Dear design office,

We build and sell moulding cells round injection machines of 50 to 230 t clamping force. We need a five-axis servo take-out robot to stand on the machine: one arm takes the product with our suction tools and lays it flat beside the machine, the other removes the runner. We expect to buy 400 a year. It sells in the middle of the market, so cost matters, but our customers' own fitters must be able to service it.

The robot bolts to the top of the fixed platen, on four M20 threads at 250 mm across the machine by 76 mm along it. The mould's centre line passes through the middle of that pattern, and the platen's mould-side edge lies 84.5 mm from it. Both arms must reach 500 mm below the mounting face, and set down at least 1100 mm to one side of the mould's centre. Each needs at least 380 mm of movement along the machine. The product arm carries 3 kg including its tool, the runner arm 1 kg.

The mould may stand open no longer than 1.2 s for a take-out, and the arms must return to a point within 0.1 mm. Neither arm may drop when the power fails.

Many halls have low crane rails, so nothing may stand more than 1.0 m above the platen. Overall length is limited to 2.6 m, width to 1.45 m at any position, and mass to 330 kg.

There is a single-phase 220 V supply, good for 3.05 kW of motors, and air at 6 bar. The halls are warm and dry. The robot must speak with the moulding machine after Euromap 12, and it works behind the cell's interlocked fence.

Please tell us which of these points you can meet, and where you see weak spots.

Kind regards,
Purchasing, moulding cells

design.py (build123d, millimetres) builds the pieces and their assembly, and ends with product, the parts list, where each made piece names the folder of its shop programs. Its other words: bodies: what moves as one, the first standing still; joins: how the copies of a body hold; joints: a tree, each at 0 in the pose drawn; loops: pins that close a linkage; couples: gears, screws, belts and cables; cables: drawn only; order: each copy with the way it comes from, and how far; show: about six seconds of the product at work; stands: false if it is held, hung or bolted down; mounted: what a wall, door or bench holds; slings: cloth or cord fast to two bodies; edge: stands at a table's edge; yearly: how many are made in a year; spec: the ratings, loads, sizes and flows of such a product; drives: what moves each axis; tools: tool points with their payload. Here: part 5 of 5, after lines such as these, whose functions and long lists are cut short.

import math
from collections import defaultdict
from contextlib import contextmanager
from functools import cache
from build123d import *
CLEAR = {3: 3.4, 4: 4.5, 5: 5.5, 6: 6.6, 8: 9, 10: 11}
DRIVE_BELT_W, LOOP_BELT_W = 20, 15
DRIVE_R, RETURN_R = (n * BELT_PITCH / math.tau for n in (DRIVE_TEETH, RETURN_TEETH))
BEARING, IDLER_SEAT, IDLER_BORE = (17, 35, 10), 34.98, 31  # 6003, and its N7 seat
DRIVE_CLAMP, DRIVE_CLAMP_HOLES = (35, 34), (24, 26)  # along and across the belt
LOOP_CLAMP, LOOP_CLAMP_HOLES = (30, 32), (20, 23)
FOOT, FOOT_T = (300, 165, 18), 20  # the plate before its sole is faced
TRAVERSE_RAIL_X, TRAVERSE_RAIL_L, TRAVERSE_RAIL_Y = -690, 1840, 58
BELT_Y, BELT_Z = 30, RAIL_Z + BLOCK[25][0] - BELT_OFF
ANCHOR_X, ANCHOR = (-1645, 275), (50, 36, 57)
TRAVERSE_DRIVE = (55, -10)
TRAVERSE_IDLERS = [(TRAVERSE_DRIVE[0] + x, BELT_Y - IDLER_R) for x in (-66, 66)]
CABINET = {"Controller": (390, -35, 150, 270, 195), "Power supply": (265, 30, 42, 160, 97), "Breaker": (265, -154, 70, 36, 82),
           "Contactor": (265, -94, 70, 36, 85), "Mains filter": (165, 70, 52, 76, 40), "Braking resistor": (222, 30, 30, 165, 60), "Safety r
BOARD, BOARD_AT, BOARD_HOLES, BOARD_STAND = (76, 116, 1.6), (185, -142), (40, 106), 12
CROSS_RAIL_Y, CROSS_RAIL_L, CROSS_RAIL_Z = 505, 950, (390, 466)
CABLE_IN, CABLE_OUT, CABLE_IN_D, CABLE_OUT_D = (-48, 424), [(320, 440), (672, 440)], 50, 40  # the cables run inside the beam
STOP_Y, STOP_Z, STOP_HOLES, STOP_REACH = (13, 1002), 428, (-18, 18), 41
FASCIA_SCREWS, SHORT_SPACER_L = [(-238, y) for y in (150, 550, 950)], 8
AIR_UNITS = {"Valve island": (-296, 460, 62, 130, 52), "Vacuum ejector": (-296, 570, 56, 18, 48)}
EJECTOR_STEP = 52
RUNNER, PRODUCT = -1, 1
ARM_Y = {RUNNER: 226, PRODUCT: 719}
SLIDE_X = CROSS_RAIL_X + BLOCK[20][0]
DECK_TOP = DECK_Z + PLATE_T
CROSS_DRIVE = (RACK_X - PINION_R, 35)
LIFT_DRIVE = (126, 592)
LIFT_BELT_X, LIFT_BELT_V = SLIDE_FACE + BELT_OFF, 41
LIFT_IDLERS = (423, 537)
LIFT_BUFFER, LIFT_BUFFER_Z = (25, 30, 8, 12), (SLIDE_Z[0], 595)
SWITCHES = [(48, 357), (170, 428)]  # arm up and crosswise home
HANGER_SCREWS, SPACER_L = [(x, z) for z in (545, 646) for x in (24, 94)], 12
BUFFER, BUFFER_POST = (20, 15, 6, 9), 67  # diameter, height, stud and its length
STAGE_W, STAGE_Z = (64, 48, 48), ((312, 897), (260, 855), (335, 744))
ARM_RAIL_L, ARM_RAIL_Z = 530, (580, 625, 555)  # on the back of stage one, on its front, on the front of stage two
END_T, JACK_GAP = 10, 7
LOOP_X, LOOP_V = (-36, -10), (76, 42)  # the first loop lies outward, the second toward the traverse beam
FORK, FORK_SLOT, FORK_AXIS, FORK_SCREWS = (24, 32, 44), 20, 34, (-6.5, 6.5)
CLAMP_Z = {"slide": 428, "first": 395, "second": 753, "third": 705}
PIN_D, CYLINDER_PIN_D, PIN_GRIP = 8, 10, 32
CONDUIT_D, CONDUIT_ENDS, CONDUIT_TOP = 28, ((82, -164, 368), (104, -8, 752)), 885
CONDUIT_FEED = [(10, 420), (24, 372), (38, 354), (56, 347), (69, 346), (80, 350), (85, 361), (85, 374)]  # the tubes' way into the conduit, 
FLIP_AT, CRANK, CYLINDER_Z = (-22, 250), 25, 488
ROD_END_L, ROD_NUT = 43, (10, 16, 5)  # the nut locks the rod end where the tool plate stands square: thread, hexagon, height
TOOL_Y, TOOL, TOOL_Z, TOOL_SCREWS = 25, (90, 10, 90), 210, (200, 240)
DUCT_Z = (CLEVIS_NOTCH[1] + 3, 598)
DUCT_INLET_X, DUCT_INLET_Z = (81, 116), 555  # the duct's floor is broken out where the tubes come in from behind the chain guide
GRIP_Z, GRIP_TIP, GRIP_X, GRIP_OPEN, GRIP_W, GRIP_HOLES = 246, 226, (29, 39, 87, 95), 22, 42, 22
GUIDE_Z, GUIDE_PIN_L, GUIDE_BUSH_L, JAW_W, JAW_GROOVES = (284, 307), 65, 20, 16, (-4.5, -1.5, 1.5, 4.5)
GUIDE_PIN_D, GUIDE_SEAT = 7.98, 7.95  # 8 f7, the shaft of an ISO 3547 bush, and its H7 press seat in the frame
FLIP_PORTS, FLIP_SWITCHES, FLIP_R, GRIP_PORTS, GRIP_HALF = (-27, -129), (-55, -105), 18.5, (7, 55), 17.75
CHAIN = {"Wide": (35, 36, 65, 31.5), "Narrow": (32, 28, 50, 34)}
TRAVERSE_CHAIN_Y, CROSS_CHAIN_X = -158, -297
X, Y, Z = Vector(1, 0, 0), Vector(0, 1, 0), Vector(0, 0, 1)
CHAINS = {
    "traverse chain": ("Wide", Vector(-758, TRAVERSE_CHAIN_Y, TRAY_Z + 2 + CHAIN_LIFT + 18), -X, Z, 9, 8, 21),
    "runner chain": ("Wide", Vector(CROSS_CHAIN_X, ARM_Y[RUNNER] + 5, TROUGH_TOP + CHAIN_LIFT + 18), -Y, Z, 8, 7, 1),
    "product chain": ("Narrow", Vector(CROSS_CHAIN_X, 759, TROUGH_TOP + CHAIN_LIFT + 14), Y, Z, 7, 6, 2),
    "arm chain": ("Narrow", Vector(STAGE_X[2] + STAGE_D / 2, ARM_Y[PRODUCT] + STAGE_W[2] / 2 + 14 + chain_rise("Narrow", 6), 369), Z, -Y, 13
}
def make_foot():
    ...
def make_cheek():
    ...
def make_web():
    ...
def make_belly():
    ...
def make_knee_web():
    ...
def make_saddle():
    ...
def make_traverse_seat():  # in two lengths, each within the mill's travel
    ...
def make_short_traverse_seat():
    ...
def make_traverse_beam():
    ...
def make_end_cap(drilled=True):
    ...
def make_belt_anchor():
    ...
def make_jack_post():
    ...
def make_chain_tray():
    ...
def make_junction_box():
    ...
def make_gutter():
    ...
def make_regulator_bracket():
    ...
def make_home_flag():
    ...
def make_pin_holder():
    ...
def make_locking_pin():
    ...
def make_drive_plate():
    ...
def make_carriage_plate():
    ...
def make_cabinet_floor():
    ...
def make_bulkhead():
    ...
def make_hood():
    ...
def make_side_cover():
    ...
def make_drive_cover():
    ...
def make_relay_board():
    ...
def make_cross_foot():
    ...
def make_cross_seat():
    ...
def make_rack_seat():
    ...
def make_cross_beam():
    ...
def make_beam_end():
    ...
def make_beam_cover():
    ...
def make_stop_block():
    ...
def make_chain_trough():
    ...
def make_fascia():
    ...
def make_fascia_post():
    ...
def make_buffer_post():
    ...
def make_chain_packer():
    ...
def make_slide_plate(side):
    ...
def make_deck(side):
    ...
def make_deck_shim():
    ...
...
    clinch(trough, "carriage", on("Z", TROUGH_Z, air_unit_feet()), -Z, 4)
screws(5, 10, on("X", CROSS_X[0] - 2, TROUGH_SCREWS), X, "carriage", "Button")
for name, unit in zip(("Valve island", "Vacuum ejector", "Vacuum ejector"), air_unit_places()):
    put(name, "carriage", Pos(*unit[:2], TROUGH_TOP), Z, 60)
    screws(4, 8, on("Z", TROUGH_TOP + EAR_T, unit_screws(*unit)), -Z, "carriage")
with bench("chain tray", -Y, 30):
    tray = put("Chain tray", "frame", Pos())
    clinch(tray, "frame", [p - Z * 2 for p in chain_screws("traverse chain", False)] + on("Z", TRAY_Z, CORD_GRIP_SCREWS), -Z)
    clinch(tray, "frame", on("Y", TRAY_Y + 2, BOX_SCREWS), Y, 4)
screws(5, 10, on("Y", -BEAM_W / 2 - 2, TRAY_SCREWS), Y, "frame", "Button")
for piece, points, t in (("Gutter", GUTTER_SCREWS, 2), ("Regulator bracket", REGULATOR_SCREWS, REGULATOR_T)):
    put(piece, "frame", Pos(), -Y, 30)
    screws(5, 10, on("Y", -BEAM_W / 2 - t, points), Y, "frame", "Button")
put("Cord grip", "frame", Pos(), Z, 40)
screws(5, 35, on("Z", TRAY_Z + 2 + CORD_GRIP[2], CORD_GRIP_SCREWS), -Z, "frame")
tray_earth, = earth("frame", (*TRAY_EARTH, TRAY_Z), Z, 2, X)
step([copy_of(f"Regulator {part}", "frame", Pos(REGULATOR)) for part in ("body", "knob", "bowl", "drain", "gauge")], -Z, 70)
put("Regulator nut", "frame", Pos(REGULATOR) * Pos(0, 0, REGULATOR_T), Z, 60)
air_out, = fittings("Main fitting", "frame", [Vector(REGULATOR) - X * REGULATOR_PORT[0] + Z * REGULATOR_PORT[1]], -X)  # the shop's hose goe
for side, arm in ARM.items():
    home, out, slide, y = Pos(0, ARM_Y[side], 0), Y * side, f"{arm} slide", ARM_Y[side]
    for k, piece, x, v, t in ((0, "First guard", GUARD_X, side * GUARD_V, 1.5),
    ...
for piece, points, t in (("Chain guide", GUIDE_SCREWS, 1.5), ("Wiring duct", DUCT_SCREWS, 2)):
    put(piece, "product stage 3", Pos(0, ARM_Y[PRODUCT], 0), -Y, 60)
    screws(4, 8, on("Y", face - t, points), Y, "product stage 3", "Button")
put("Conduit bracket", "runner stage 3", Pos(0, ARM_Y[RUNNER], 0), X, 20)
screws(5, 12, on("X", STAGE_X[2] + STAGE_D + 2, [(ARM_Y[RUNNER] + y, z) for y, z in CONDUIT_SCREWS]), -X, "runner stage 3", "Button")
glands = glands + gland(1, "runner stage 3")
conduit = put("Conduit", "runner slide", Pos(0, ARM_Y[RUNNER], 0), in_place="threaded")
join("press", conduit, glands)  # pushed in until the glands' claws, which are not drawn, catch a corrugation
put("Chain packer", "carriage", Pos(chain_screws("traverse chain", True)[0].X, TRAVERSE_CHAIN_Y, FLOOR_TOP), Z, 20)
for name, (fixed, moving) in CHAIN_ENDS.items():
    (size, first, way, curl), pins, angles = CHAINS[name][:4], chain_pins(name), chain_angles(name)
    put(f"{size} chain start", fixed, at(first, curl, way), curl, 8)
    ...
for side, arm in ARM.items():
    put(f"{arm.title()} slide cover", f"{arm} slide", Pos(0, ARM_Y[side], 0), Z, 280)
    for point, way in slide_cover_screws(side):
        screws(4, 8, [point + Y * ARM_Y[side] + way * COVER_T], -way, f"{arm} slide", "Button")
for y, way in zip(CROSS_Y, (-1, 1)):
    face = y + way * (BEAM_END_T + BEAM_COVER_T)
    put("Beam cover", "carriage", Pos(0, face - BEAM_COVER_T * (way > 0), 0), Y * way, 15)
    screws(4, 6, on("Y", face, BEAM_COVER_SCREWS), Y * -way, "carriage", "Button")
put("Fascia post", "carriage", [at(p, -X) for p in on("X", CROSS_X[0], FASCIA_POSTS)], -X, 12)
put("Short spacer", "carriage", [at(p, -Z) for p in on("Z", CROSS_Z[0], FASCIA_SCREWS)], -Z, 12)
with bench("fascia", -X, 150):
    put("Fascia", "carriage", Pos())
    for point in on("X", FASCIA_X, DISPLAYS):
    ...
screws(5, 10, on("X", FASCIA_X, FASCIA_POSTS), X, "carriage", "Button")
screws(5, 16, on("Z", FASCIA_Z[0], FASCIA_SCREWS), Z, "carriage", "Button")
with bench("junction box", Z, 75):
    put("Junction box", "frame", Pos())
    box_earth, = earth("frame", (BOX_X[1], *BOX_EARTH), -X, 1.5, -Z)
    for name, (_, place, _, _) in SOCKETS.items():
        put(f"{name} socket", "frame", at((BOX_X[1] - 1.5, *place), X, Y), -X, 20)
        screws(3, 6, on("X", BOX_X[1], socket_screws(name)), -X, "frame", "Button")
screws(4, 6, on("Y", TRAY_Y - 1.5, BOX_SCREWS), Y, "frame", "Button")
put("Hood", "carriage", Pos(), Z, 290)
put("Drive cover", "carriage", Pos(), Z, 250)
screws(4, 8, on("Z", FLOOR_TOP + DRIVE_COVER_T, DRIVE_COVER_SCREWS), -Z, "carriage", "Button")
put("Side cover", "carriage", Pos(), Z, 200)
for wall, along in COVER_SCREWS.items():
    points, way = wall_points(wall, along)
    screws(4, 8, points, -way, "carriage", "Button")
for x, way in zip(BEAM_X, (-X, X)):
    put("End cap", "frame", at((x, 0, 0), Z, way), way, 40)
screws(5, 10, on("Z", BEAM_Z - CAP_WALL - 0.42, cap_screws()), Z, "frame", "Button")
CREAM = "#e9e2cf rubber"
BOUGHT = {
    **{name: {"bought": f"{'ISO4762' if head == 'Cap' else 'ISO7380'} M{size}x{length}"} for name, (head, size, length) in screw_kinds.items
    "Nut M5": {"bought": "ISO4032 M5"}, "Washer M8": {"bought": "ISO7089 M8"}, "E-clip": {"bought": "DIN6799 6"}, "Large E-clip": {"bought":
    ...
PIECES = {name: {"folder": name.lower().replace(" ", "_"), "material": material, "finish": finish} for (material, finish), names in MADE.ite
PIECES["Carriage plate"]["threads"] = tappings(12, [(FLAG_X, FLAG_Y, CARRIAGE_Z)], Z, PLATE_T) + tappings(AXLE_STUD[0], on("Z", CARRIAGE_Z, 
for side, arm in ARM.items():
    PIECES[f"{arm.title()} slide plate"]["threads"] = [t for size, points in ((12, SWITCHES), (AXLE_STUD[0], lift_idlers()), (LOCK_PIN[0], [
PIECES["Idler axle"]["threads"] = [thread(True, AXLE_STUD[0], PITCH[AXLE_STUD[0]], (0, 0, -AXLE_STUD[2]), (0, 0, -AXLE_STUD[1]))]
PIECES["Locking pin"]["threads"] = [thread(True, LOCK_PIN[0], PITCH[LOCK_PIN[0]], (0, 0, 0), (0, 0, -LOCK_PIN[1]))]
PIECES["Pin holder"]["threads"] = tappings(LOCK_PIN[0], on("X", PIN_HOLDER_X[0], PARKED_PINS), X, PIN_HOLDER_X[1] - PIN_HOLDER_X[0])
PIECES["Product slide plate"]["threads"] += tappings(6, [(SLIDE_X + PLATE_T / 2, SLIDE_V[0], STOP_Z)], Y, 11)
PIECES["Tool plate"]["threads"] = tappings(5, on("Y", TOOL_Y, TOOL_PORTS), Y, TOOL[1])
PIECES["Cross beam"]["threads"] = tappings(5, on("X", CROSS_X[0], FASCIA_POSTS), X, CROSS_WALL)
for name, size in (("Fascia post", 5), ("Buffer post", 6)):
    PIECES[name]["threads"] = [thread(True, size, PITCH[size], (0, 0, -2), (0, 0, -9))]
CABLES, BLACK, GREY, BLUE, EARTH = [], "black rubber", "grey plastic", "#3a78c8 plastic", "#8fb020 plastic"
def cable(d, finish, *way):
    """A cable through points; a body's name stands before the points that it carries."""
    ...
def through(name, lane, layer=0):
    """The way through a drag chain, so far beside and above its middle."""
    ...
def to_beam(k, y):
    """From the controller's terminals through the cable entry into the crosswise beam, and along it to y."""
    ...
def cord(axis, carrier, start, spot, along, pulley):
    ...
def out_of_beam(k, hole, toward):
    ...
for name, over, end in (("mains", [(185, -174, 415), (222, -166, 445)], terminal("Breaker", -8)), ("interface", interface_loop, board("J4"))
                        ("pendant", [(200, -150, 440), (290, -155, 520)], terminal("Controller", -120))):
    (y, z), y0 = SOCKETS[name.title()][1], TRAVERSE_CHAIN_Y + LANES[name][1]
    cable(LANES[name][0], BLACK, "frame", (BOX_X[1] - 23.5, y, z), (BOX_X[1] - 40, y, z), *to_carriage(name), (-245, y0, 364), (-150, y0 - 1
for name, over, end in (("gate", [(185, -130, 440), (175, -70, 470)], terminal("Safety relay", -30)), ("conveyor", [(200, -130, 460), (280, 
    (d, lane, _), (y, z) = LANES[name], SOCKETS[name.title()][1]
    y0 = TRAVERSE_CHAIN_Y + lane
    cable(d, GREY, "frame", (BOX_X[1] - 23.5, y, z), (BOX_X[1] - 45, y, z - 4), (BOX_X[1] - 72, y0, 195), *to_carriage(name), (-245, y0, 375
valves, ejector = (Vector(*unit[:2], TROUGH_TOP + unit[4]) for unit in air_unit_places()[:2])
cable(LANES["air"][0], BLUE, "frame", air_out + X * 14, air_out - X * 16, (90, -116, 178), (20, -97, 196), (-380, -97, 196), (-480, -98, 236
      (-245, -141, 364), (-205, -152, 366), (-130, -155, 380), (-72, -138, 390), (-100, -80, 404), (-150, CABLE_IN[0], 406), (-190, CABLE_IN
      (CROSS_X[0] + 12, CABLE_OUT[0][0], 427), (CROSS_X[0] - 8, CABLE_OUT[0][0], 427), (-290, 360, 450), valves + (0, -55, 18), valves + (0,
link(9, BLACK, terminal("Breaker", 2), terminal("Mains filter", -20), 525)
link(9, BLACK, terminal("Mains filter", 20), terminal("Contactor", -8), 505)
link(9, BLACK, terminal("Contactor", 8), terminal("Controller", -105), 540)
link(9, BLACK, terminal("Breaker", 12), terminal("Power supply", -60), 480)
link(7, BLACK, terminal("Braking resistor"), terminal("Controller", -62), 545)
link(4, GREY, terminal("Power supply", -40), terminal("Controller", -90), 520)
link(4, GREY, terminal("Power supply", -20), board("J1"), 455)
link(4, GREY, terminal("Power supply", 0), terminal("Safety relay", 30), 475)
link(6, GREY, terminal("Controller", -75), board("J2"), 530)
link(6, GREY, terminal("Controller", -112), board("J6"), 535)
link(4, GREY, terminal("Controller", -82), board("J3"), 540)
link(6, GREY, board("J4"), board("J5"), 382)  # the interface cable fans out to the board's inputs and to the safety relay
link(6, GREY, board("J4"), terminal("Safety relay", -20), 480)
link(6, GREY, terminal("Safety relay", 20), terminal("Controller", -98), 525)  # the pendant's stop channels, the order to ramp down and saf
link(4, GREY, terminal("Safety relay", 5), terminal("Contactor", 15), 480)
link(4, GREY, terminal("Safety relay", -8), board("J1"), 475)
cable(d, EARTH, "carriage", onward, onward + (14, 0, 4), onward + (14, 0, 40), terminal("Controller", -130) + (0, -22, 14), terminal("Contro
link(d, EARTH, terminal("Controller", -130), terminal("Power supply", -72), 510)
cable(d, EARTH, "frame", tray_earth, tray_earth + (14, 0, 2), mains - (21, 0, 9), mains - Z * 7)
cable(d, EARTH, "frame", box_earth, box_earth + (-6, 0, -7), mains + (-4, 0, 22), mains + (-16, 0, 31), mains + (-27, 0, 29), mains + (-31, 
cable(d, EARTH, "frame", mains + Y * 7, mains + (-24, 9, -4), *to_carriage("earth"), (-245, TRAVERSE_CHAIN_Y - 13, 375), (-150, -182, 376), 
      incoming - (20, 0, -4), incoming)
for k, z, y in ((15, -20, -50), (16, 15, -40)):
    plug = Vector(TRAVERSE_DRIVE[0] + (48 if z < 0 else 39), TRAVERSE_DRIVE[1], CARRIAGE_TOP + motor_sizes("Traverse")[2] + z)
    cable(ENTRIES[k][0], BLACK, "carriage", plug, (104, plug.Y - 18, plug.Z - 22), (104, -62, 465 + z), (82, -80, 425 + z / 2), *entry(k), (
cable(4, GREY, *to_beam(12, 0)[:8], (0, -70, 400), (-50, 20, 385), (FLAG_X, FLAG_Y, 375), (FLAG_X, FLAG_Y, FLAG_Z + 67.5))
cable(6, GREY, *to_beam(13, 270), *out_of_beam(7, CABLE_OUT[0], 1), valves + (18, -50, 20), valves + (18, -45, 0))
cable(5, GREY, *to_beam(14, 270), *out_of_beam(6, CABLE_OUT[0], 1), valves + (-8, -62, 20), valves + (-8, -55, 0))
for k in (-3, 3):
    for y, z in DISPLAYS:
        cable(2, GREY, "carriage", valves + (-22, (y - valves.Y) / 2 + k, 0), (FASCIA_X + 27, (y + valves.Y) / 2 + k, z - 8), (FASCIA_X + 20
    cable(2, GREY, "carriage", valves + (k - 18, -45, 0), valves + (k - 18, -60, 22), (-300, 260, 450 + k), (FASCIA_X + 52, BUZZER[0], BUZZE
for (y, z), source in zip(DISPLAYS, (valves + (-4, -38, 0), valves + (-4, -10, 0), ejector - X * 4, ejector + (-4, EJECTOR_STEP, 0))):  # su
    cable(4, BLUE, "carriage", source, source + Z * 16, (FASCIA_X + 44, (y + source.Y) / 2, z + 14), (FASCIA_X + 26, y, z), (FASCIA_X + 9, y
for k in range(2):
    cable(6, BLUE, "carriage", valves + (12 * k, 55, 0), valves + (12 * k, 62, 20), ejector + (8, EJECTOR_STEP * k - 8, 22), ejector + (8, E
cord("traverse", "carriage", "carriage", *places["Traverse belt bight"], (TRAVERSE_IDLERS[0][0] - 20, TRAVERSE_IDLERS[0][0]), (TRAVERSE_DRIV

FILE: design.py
for n, (side, arm) in enumerate(ARM.items()):
    chain, hole, y0 = f"{arm} chain", CABLE_OUT[n], ARM_Y[side]
    lift, cross = SLIDE_X - motor_sizes("Lift")[2], DECK_TOP + motor_sizes("Cross")[2]

    def slide(*points):
        return [(x, y0 + side * v, z) for x, v, z in points]

    def onto_deck(lane, z):
        x = CROSS_CHAIN_X + lane
        return slide((x, 168, z), (x, 100, z), (x, 66, 558)) if side == RUNNER else slide((x, 110, 512), (x, 70, 530), (x, 62, 556))

    top, (v, z) = LIFT_DRIVE[1] + 48, (CROSS_DRIVE[1], LIFT_DRIVE[0])
    ends = [(7, slide((-310, 70, 625), (-335, z - 8, top + 4), (lift + 32, z, top - 3))), (6, slide((-300, 72, 630), (-330, z + 14, top + 6), (lift + 10, z + 18, top), (lift - 6, z, top - 5))),
            (7, slide((-288, v + 10, 620), (-274, v + 6, 680), (-271, v, cross - 32))), (6, slide((-284, v - 10, 620), (-274, v - 20, 680), (-272, v - 18, cross - 10), (-270, v, cross + 6))),
            (4, slide((-275, 76, 620), (-240, 80, 645), (-170, 125, 656), (-128, 170, 654), (-118, 172, 600), (-116, 172, 470), (-120, 170, STOP_Z + 6), (-134, *SWITCHES[1])))]
    for k, (d, end) in enumerate(ends):
        lane = (k - 2) * (9 if side == RUNNER else 7.4)
        cable(d, BLACK if d > 4 else GREY, *to_beam(5 * n + k, hole[0] - 50), *out_of_beam(k, hole, side), *through(chain, lane * -side, -1 if side == RUNNER else -4), *onto_deck(lane, 544), *end)
    cable(3, GREY, f"{arm} slide", *slide((-134, *SWITCHES[1]), (-120, 168, 415), (-122, 120, 352), (-138, 90, 336), (-168, 62, 340), (-171, 50, 353), (SLIDE_X - 19.5, *SWITCHES[0])))
    # The cylinder's two tubes and the cable of its switches; on the product arm also two vacuum tubes and one for the tool's gripper
    sources = [valves + (-12, side * 25, 0), valves + (-4, side * 25, 0), None, ejector - X * 12, ejector + (-12, EJECTOR_STEP, 0), valves + (4, 25, 0)]
    for k, (d, lane) in enumerate(((4, -5), (4, 0), (4, 5)) if side == RUNNER else ((4, -10.5), (4, -6.5), (4, -2.5), (6, 2.5), (6, 8.5), (4, -14.5))):
        source = sources[k]
        way = ["carriage", source, source + (0, side * 12, 24), (CROSS_CHAIN_X + lane, hole[0] + side * -10, 440 - 10 * n)] if source else to_beam(10 + n, hole[0] - 50) + out_of_beam(5, hole, side)
        way += [*through(chain, lane * -side, 7 if side == RUNNER else 5), *onto_deck(lane + 4, 537), *slide((-280 + lane, 76, 615), (-250 + lane, 80, 648), (-170, 130 + lane, 660), (-120, 158 + lane, 655), (-50, 170 + lane, 600))]
        if side == RUNNER:
            centre, over, r = conduit_arch()
            a, b, centre = (Vector(p) + (lane, y0, 0) for p in (*CONDUIT_ENDS, centre))
            end = [grip_ports[k] + (0, 22, 24), grip_ports[k] + Y * 8, grip_ports[k] - Y * 14] if source else [(GRIP_X[3] + 31, y0 + 12, GRIP_Z + 40), (GRIP_X[3] + 31, y0 + 10, GRIP_Z + GRIP_HALF)]
            way += slide(*[(x, 164 + lane, z) for x, z in CONDUIT_FEED])
            way += [a + Z * 40, a + Z * 130, "runner stage 1", centre - over * r, centre + (Z - over) * r * math.sqrt(0.5), centre + Z * r,
                    centre + (Z + over) * r * math.sqrt(0.5), "runner stage 3", b + Z * 30, b - Z * 30, (96 + lane, y0 + 10, 600), (96 + lane, y0 + 14, 380), *end]
        else:
            way += [*slide((0, 160 + lane, 420), (2, 158 + lane, 305), (32, 158 + lane, 282)), *through("arm chain", lane), *slide((66 + lane, 38, 665), (96 + lane, 36, 655), (102 + lane, 5, 640), (100 + lane, -10, 605),
                    (100 + lane, -35, DUCT_INLET_Z), (100 + lane, -35, DUCT_Z[0]))]
            if k < 2:
                way += [flip_ports[k] + (26, 4, 26), "flip cylinder", flip_ports[k] + X * 8, flip_ports[k] - X * 14]
            elif k == 2:
                upper, lower = (hang + (0, -22, z) for z in FLIP_SWITCHES)
                way += [(96, y0 - 60, CYLINDER_Z + 1), "flip cylinder", upper + (12, -10, 34), upper + (0, -2, 18), upper + Z * 7]
                cable(3, GREY, "flip cylinder", upper - Z * 7, (upper + lower) / 2 - Y * 2, lower + Z * 7)
            else:
                mouth = tool_ports[k - 3]
                way += [*slide((104 + lane, -20, 380), (104 + lane, -20, 300)), "wrist", mouth + (14 + lane, -34, 26), mouth + (4, -26, 4), mouth - Y * 8, mouth + Y * 14]
        cable(d, BLUE if source else GREY, *way)
    cord(f"{arm} lift", f"{arm} slide", f"{arm} stage 1", *places["Lift belt bight"][n:n + 1], (LIFT_CLAMPS[0], LIFT_IDLERS[0]), (LIFT_DRIVE[1], LIFT_DRIVE[0] - LIFT_BELT_V))
    for k in range(2):
        x, y, z = LOOP_X[k], y0 + (side, -1)[k] * LOOP_V[k], STAGE_Z[k][1] - JACK_GAP - FORK_AXIS
        cable(0.8, CREAM, f"{arm} stage {k + 1}", (x + RETURN_R, y, z), f"{arm} stage {k + 2}", (x + RETURN_R, y, CLAMP_Z[("second", "third")[k]]))


def show():
    """One take-out: down into the mould, grip, draw back, up, out along the traverse, flip and let go."""
    steps, shifts = [], dict.fromkeys(CHAINS, 0)

    def move(count, seconds, **ways):
        for _ in range(count):
            values = {}
            for name in CHAINS:
                way = ways.get(name.split()[0], 0)
                if steps and not way:
                    continue
                shifts[name] += way / 2
                travel = CHAINS[name][2] * 2 * CHAIN[CHAINS[name][0]][0] * shifts[name]
                if name == "arm chain":
                    for side, arm in ARM.items():
                        values[f"{arm} lift"] = round(travel.Z / 3, 3)
                        values.update({f"{arm} stage {k} upper pulley": round(math.degrees(travel.Z / 3 / RETURN_R) * -hand, 1) for k, hand in ((1, side), (2, -1))})
                else:
                    values[name.replace("traverse chain", "traverse").replace("chain", "crosswise")] = travel.X + travel.Y
                drawn, bent = chain_angles(name), chain_angles(name, shifts[name])
                values.update({f"{name} {k}": round(bent[k] - drawn[k], 3) for k in range(1, len(drawn) - 2)})
            steps.append({"move": values, "seconds": seconds / count, "steady": True})

    move(24, 1.2, arm=-1)
    move(2, 0.2, product=1, runner=-1)
    steps.append({"move": {"runner jaw": -GRIP_OPEN}, "seconds": 0.3})
    move(2, 0.2, product=-1, runner=-1)
    move(4, 0.3, product=-1)
    move(24, 1.2, arm=1)
    move(36, 1.8, traverse=1)
    return steps + [{"move": {"flip": -90, "runner jaw": 0}, "seconds": 0.8}]


if __name__ == "__main__":
    def copies(name, piece):
        return [spot * piece for spot in places[name]]

    assembly = Compound(children=[
        *copies("Foot", make_foot()),  # Foot
        *copies("Cheek", make_cheek()),  # Cheek
        *copies("Web", make_web()),  # Web
        *copies("Belly", make_belly()),  # Belly
        *copies("Knee web", make_knee_web()),  # Knee web
        *copies("Saddle", make_saddle()),  # Saddle
        *copies("Traverse beam", make_traverse_beam()),  # Traverse beam
        *copies("Traverse seat", make_traverse_seat()),  # Traverse seat
        *copies("Short traverse seat", make_short_traverse_seat()),  # Short traverse seat
        *copies("Traverse rail", make_rail(25, TRAVERSE_RAIL_L)),  # Traverse rail
        *copies("Traverse block", make_block(25)),  # Traverse block
        *copies("Home flag", make_home_flag()),  # Home flag
        *copies("Pin holder", make_pin_holder()),  # Pin holder
        *copies("Locking pin", make_locking_pin()),  # Locking pin
        *copies("Carriage plate", make_carriage_plate()),  # Carriage plate
        *copies("Dowel", make_rod(8, 24)),  # Dowel
        *copies("Drive plate", make_drive_plate()),  # Drive plate
        *copies("Traverse reducer case", make_reducer_case("Traverse")),  # Traverse reducer case
        *copies("Traverse reducer output", make_reducer_output("Traverse")),  # Traverse reducer output
        *copies("Traverse motor case", make_motor_case("Traverse")),  # Traverse motor case
        *copies("Traverse stator", make_stator("Traverse")),  # Traverse stator
        *copies("Traverse rotor", make_rotor("Traverse")),  # Traverse rotor
        *copies("Traverse encoder", make_encoder("Traverse")),  # Traverse encoder
        *copies("Drive pulley", make_drive_pulley()),  # Drive pulley
        *copies("Pulley washer", make_pulley_washer()),  # Pulley washer
        *copies("Idler axle", make_idler_axle()),  # Idler axle
        *copies("Idler", make_idler()),  # Idler
        *copies("Idler spacer", make_idler_spacer()),  # Idler spacer
        *copies("Bearing outer ring", ring(23.4, *BEARING[1:])),  # Bearing outer ring
        *copies("Bearing inner ring", ring(BEARING[0], 22.8, BEARING[2])),  # Bearing inner ring
        *copies("Circlip", make_circlip()),  # Circlip
        *copies("Long switch", make_switch(65)),  # Long switch
        *copies("Switch nut", make_panel_nut("Switch nut")),  # Switch nut
        *copies("Belt anchor", make_belt_anchor()),  # Belt anchor
        *copies("Washer M8", ring(8.4, 16, 1.6)),  # Washer M8
        *copies("Traverse belt run", make_belt_run(ANCHOR_X[1] - ANCHOR_X[0])),  # Traverse belt run
        *copies("Traverse belt bight", make_belt_bight([x for x, _ in TRAVERSE_IDLERS], (TRAVERSE_DRIVE[0], BELT_Y - TRAVERSE_DRIVE[1]))),  # Traverse belt bight
        *copies("Drive belt clamp", make_belt_clamp(DRIVE_CLAMP, DRIVE_CLAMP_HOLES, DRIVE_BELT_W, 4, 0)),  # Drive belt clamp
        *copies("Jack post", make_jack_post()),  # Jack post
        *copies("Buffer", make_buffer(*BUFFER)),  # Buffer
        *copies("Cross beam", make_cross_beam()),  # Cross beam
        *copies("Cross foot", make_cross_foot()),  # Cross foot
        *copies("Beam end", make_beam_end()),  # Beam end
        *copies("Beam cover", make_beam_cover()),  # Beam cover
        *copies("Cross seat", make_cross_seat()),  # Cross seat
        *copies("Rack seat", make_rack_seat()),  # Rack seat
        *copies("Large grommet", make_grommet(CABLE_IN_D)),  # Large grommet
        *copies("Small grommet", make_grommet(CABLE_OUT_D)),  # Small grommet
        *copies("Cross rail", make_rail(20, CROSS_RAIL_L)),  # Cross rail
        *copies("Rack", make_rack()),  # Rack
        *copies("Stop block", make_stop_block()),  # Stop block
        *copies("Runner slide plate", make_slide_plate(RUNNER)),  # Runner slide plate
        *copies("Arm block", make_block(20)),  # Arm block
        *copies("Slide bracket", make_slide_bracket()),  # Slide bracket
        *copies("Cross block", make_block(20)),  # Cross block
        *copies("Short switch", make_switch(35)),  # Short switch
        *copies("Lift buffer", make_buffer(*LIFT_BUFFER)),  # Lift buffer
        *copies("Rail catch", make_rail_catch()),  # Rail catch
        *copies("First stage", make_first_stage()),  # First stage
        *copies("Arm rail", make_rail(20, ARM_RAIL_L)),  # Arm rail
        *copies("Second stage", make_second_stage()),  # Second stage
        *copies("Third stage", make_third_stage()),  # Third stage
        *copies("First bracket", make_first_bracket()),  # First bracket
        *copies("Third bracket", make_third_bracket()),  # Third bracket
        *copies("Fork", make_fork()),  # Fork
        *copies("Return pulley", make_return_pulley()),  # Return pulley
        *copies("Return pulley sleeve", make_return_sleeve()),  # Return pulley sleeve
        *copies("Pin", make_pin()),  # Pin
        *copies("E-clip", make_e_clip(PIN_D)),  # E-clip
        *copies("Cylinder pin", make_cylinder_pin()),  # Cylinder pin
        *copies("Large E-clip", make_e_clip(CYLINDER_PIN_D)),  # Large E-clip
        *copies("Right runner end plate", make_runner_end_plate(1)),  # Right runner end plate
        *copies("Left runner end plate", make_runner_end_plate(-1)),  # Left runner end plate
        *copies("Nut M5", make_nut(5, 8, 4.7)),  # Nut M5
        *copies("Second belt loop", make_belt_loop(1)),  # Second belt loop
        *copies("Loop belt clamp", make_belt_clamp(LOOP_CLAMP, LOOP_CLAMP_HOLES, LOOP_BELT_W, CLEAR[4], 0.05)),  # Loop belt clamp
        *copies("Right first end plate", make_first_end_plate(1)),  # Right first end plate
        *copies("Lift anchor", make_lift_anchor()),  # Lift anchor
        *copies("Left first end plate", make_first_end_plate(-1)),  # Left first end plate
        *copies("First belt loop", make_belt_loop(0)),  # First belt loop
        *copies("Second bracket", make_second_bracket()),  # Second bracket
        *copies("Product slide plate", make_slide_plate(PRODUCT)),  # Product slide plate
        *copies("Product end plate", make_product_end_plate()),  # Product end plate
        *copies("Buffer post", make_buffer_post()),  # Buffer post
        *copies("Runner deck", make_deck(RUNNER)),  # Runner deck
        *copies("Deck shim", make_deck_shim()),  # Deck shim
        *copies("Wide chain end", make_link("Wide", "end")),  # Wide chain end
        *copies("Cross reducer case", make_reducer_case("Cross")),  # Cross reducer case
        *copies("Cross reducer output", make_reducer_output("Cross")),  # Cross reducer output
        *copies("Cross motor case", make_motor_case("Cross")),  # Cross motor case
        *copies("Cross stator", make_stator("Cross")),  # Cross stator
        *copies("Cross rotor", make_rotor("Cross")),  # Cross rotor
        *copies("Cross encoder", make_encoder("Cross")),  # Cross encoder
        *copies("Pinion", make_pinion()),  # Pinion
        *copies("Pinion washer", make_pinion_washer()),  # Pinion washer
        *copies("Lift reducer case", make_reducer_case("Lift")),  # Lift reducer case
        *copies("Lift reducer output", make_reducer_output("Lift")),  # Lift reducer output
        *copies("Lift motor case", make_motor_case("Lift")),  # Lift motor case
        *copies("Lift stator", make_stator("Lift")),  # Lift stator
        *copies("Lift rotor", make_rotor("Lift")),  # Lift rotor
        *copies("Lift encoder", make_encoder("Lift")),  # Lift encoder
        *copies("Lift brake", make_brake()),  # Lift brake
        *copies("Lift belt run", make_belt_run(LIFT_CLAMPS[1] - LIFT_CLAMPS[0])),  # Lift belt run
        *copies("Lift belt bight", make_belt_bight(LIFT_IDLERS, (LIFT_DRIVE[1], LIFT_DRIVE[0] - LIFT_BELT_V))),  # Lift belt bight
        *copies("Product deck", make_deck(PRODUCT)),  # Product deck
        *copies("Narrow chain end", make_link("Narrow", "end")),  # Narrow chain end
        *copies("Wrist post", make_wrist_post()),  # Wrist post
        *copies("Flanged bush", make_flanged_bush()),  # Flanged bush
        *copies("Bush", ring(PIN_D + 0.04, 10, GUIDE_BUSH_L)),  # Bush
        *copies("Guide pin", make_rod(GUIDE_PIN_D, GUIDE_PIN_L)),  # Guide pin
        *copies("Tool plate", make_tool_plate()),  # Tool plate
        *copies("Wrist cheek", make_wrist_cheek()),  # Wrist cheek
        *copies("Vacuum fitting", make_fitting("Vacuum fitting")),  # Vacuum fitting
        *copies("Gripper fitting", make_fitting("Gripper fitting")),  # Gripper fitting
        *copies("Clevis", make_clevis()),  # Clevis
        *copies("Flip cylinder", make_flip_cylinder()),  # Flip cylinder
        *copies("Flip rod", make_flip_rod()),  # Flip rod
        *copies("Rod nut", make_nut(*ROD_NUT)),  # Rod nut
        *copies("Rod end", make_rod_end()),  # Rod end
        *copies("Flip fitting", make_fitting("Flip fitting")),  # Flip fitting
        *copies("Gripper frame", make_gripper_frame()),  # Gripper frame

        *copies("Grip cylinder", make_grip_cylinder()),  # Grip cylinder
        *copies("Grip rod", make_grip_rod()),  # Grip rod
        *copies("Gripper jaw", make_gripper_jaw()),  # Gripper jaw
        *copies("Cabinet floor", make_cabinet_floor()),  # Cabinet floor
        *copies("Bulkhead", make_bulkhead()),  # Bulkhead
        *copies("Cable entry", make_cable_entry()),  # Cable entry
        *copies("Board standoff", ring(3, 4.2, BOARD_STAND)),  # Board standoff
        *copies("Clinch nut M4", make_clinch_nut(4)),  # Clinch nut M4
        *copies("Clinch nut M5", make_clinch_nut(5)),  # Clinch nut M5
        *copies("Earth lug", make_earth_lug()),  # Earth lug
        *copies("Lock washer", ring(5.1, 9.2, 1.2)),  # Lock washer
        *copies("Relay board", make_relay_board()),  # Relay board
        *copies("Controller", make_unit(*CABINET["Controller"][2:])),  # Controller
        *copies("Power supply", make_unit(*CABINET["Power supply"][2:])),  # Power supply
        *copies("Breaker", make_unit(*CABINET["Breaker"][2:])),  # Breaker
        *copies("Contactor", make_unit(*CABINET["Contactor"][2:])),  # Contactor
        *copies("Safety relay", make_unit(*CABINET["Safety relay"][2:])),  # Safety relay
        *copies("Mains filter", make_unit(*CABINET["Mains filter"][2:])),  # Mains filter
        *copies("Braking resistor", make_unit(*CABINET["Braking resistor"][2:])),  # Braking resistor
        *copies("Chain trough", make_chain_trough()),  # Chain trough
        *copies("Valve island", make_unit(*AIR_UNITS["Valve island"][2:])),  # Valve island
        *copies("Vacuum ejector", make_unit(*AIR_UNITS["Vacuum ejector"][2:])),  # Vacuum ejector
        *copies("Chain tray", make_chain_tray()),  # Chain tray
        *copies("Gutter", make_gutter()),  # Gutter
        *copies("Regulator bracket", make_regulator_bracket()),  # Regulator bracket
        *copies("Cord grip", make_cord_grip()),  # Cord grip
        *copies("Regulator body", make_regulator("body")),  # Regulator body
        *copies("Regulator knob", make_regulator("knob")),  # Regulator knob
        *copies("Regulator bowl", make_regulator("bowl")),  # Regulator bowl
        *copies("Regulator drain", make_regulator("drain")),  # Regulator drain
        *copies("Regulator gauge", make_regulator("gauge")),  # Regulator gauge
        *copies("Regulator nut", make_panel_nut("Regulator nut")),  # Regulator nut
        *copies("Main fitting", make_fitting("Main fitting")),  # Main fitting
        *copies("First guard", make_first_guard()),  # First guard
        *copies("Runner guard", make_runner_guard()),  # Runner guard
        *copies("Runner pulley cover", make_pulley_cover(RUNNER)),  # Runner pulley cover
        *copies("Conduit hanger", make_conduit_hanger()),  # Conduit hanger
        *copies("Conduit gland", make_conduit_gland()),  # Conduit gland
        *copies("Gland nut", make_panel_nut("Gland nut")),  # Gland nut
        *copies("Product guard", make_product_guard()),  # Product guard
        *copies("Product pulley cover", make_pulley_cover(PRODUCT)),  # Product pulley cover
        *copies("Spacer", ring(5.3, 10, SPACER_L)),  # Spacer
        *copies("Short spacer", ring(5.3, 10, SHORT_SPACER_L)),  # Short spacer
        *copies("Chain hanger", make_chain_hanger()),  # Chain hanger
        *copies("Chain guide", make_chain_guide()),  # Chain guide
        *copies("Wiring duct", make_duct()),  # Wiring duct
        *copies("Conduit bracket", make_conduit_bracket()),  # Conduit bracket
        *copies("Conduit", make_conduit()),  # Conduit
        *copies("Chain packer", make_chain_packer()),  # Chain packer
        *copies("Wide chain start", make_link("Wide", "start")),  # Wide chain start
        *copies("Wide link", make_link("Wide", "link")),  # Wide link
        *copies("Narrow chain start", make_link("Narrow", "start")),  # Narrow chain start
        *copies("Narrow link", make_link("Narrow", "link")),  # Narrow link
        *copies("Runner slide cover", make_slide_cover(RUNNER)),  # Runner slide cover
        *copies("Product slide cover", make_slide_cover(PRODUCT)),  # Product slide cover
        *copies("Fascia post", make_fascia_post()),  # Fascia post
        *copies("Fascia", make_fascia()),  # Fascia
        *copies("Pressure switch", make_display()),  # Pressure switch
        *copies("Pressure switch face", make_display_face()),  # Pressure switch face
        *copies("Buzzer", make_buzzer()),  # Buzzer
        *copies("Buzzer nut", make_panel_nut("Buzzer nut")),  # Buzzer nut
        *copies("Junction box", make_junction_box()),  # Junction box
        *copies("Mains socket", make_socket("Mains")),  # Mains socket
        *copies("Gate socket", make_socket("Gate")),  # Gate socket
        *copies("Conveyor socket", make_socket("Conveyor")),  # Conveyor socket
        *copies("Interface socket", make_socket("Interface")),  # Interface socket
        *copies("Pendant socket", make_socket("Pendant")),  # Pendant socket
        *copies("Hood", make_hood()),  # Hood
        *copies("Drive cover", make_drive_cover()),  # Drive cover
        *copies("Side cover", make_side_cover()),  # Side cover
        *copies("End cap", make_end_cap()),  # End cap
        *copies("Button screw M3x6", make_screw("Button", 3, 6)),  # Button screw M3x6
        *copies("Button screw M3x8", make_screw("Button", 3, 8)),  # Button screw M3x8
        *copies("Button screw M4x6", make_screw("Button", 4, 6)),  # Button screw M4x6
        *copies("Button screw M4x8", make_screw("Button", 4, 8)),  # Button screw M4x8
        *copies("Button screw M5x8", make_screw("Button", 5, 8)),  # Button screw M5x8
        *copies("Button screw M5x10", make_screw("Button", 5, 10)),  # Button screw M5x10
        *copies("Button screw M5x12", make_screw("Button", 5, 12)),  # Button screw M5x12
        *copies("Button screw M5x16", make_screw("Button", 5, 16)),  # Button screw M5x16
        *copies("Button screw M5x20", make_screw("Button", 5, 20)),  # Button screw M5x20
        *copies("Button screw M8x65", make_screw("Button", 8, 65)),  # Button screw M8x65
        *copies("Cap screw M4x8", make_screw("Cap", 4, 8)),  # Cap screw M4x8
        *copies("Cap screw M4x10", make_screw("Cap", 4, 10)),  # Cap screw M4x10
        *copies("Cap screw M4x16", make_screw("Cap", 4, 16)),  # Cap screw M4x16
        *copies("Cap screw M4x20", make_screw("Cap", 4, 20)),  # Cap screw M4x20
        *copies("Cap screw M4x40", make_screw("Cap", 4, 40)),  # Cap screw M4x40
        *copies("Cap screw M4x70", make_screw("Cap", 4, 70)),  # Cap screw M4x70
        *copies("Cap screw M5x12", make_screw("Cap", 5, 12)),  # Cap screw M5x12
        *copies("Cap screw M5x14", make_screw("Cap", 5, 14)),  # Cap screw M5x14
        *copies("Cap screw M5x16", make_screw("Cap", 5, 16)),  # Cap screw M5x16
        *copies("Cap screw M5x20", make_screw("Cap", 5, 20)),  # Cap screw M5x20
        *copies("Cap screw M5x25", make_screw("Cap", 5, 25)),  # Cap screw M5x25
        *copies("Cap screw M5x35", make_screw("Cap", 5, 35)),  # Cap screw M5x35
        *copies("Cap screw M6x14", make_screw("Cap", 6, 14)),  # Cap screw M6x14
        *copies("Cap screw M6x16", make_screw("Cap", 6, 16)),  # Cap screw M6x16
        *copies("Cap screw M6x20", make_screw("Cap", 6, 20)),  # Cap screw M6x20
        *copies("Cap screw M6x25", make_screw("Cap", 6, 25)),  # Cap screw M6x25
        *copies("Cap screw M6x30", make_screw("Cap", 6, 30)),  # Cap screw M6x30
        *copies("Cap screw M6x55", make_screw("Cap", 6, 55)),  # Cap screw M6x55
        *copies("Cap screw M8x10", make_screw("Cap", 8, 10)),  # Cap screw M8x10
        *copies("Cap screw M8x30", make_screw("Cap", 8, 30)),  # Cap screw M8x30
        *copies("Cap screw M10x25", make_screw("Cap", 10, 25)),  # Cap screw M10x25
    ])

product = {
    "name": "Five-axis servo take-out robot",
    "yearly": 400,
    "pieces": {**PIECES, **BOUGHT},
    "bodies": dict(bodies), "joins": joins, "joints": joints, "loops": loops, "couples": couples, "drives": drives, "order": order,
    "slings": [[conduit[0], "runner slide", "runner stage 3"]],  # a stiff hose that rolls in an arch, and is never taut
    "tools": [{"on": "Tool plate-1", "at": [stage_middle(2), ARM_Y[PRODUCT] + TOOL_Y + TOOL[1], TOOL_Z], "payload_kg": 3},
              {"on": "Gripper frame-1", "at": [GRIP_X[1], ARM_Y[RUNNER], GRIP_Z], "payload_kg": 1}],
    "cables": CABLES,
    "show": show(),
    "stands": False, "mounted": ["Foot-1"],
    "edge": [0, 1, FOOT[1] / 2 + 2],  # the edge of the fixed platen, past which the arms go down
    "spec": {"grams": 295000, "volts": 220, "watts": 3050,
             "flows": [{"of": "air", "bar": 6, "in": listed(mouth + Y * 2), "out": [mouth.X, ARM_Y[PRODUCT] + TOOL_Y + TOOL[1] - 1, mouth.Z], "bore": 2} for mouth in tool_ports]},
}
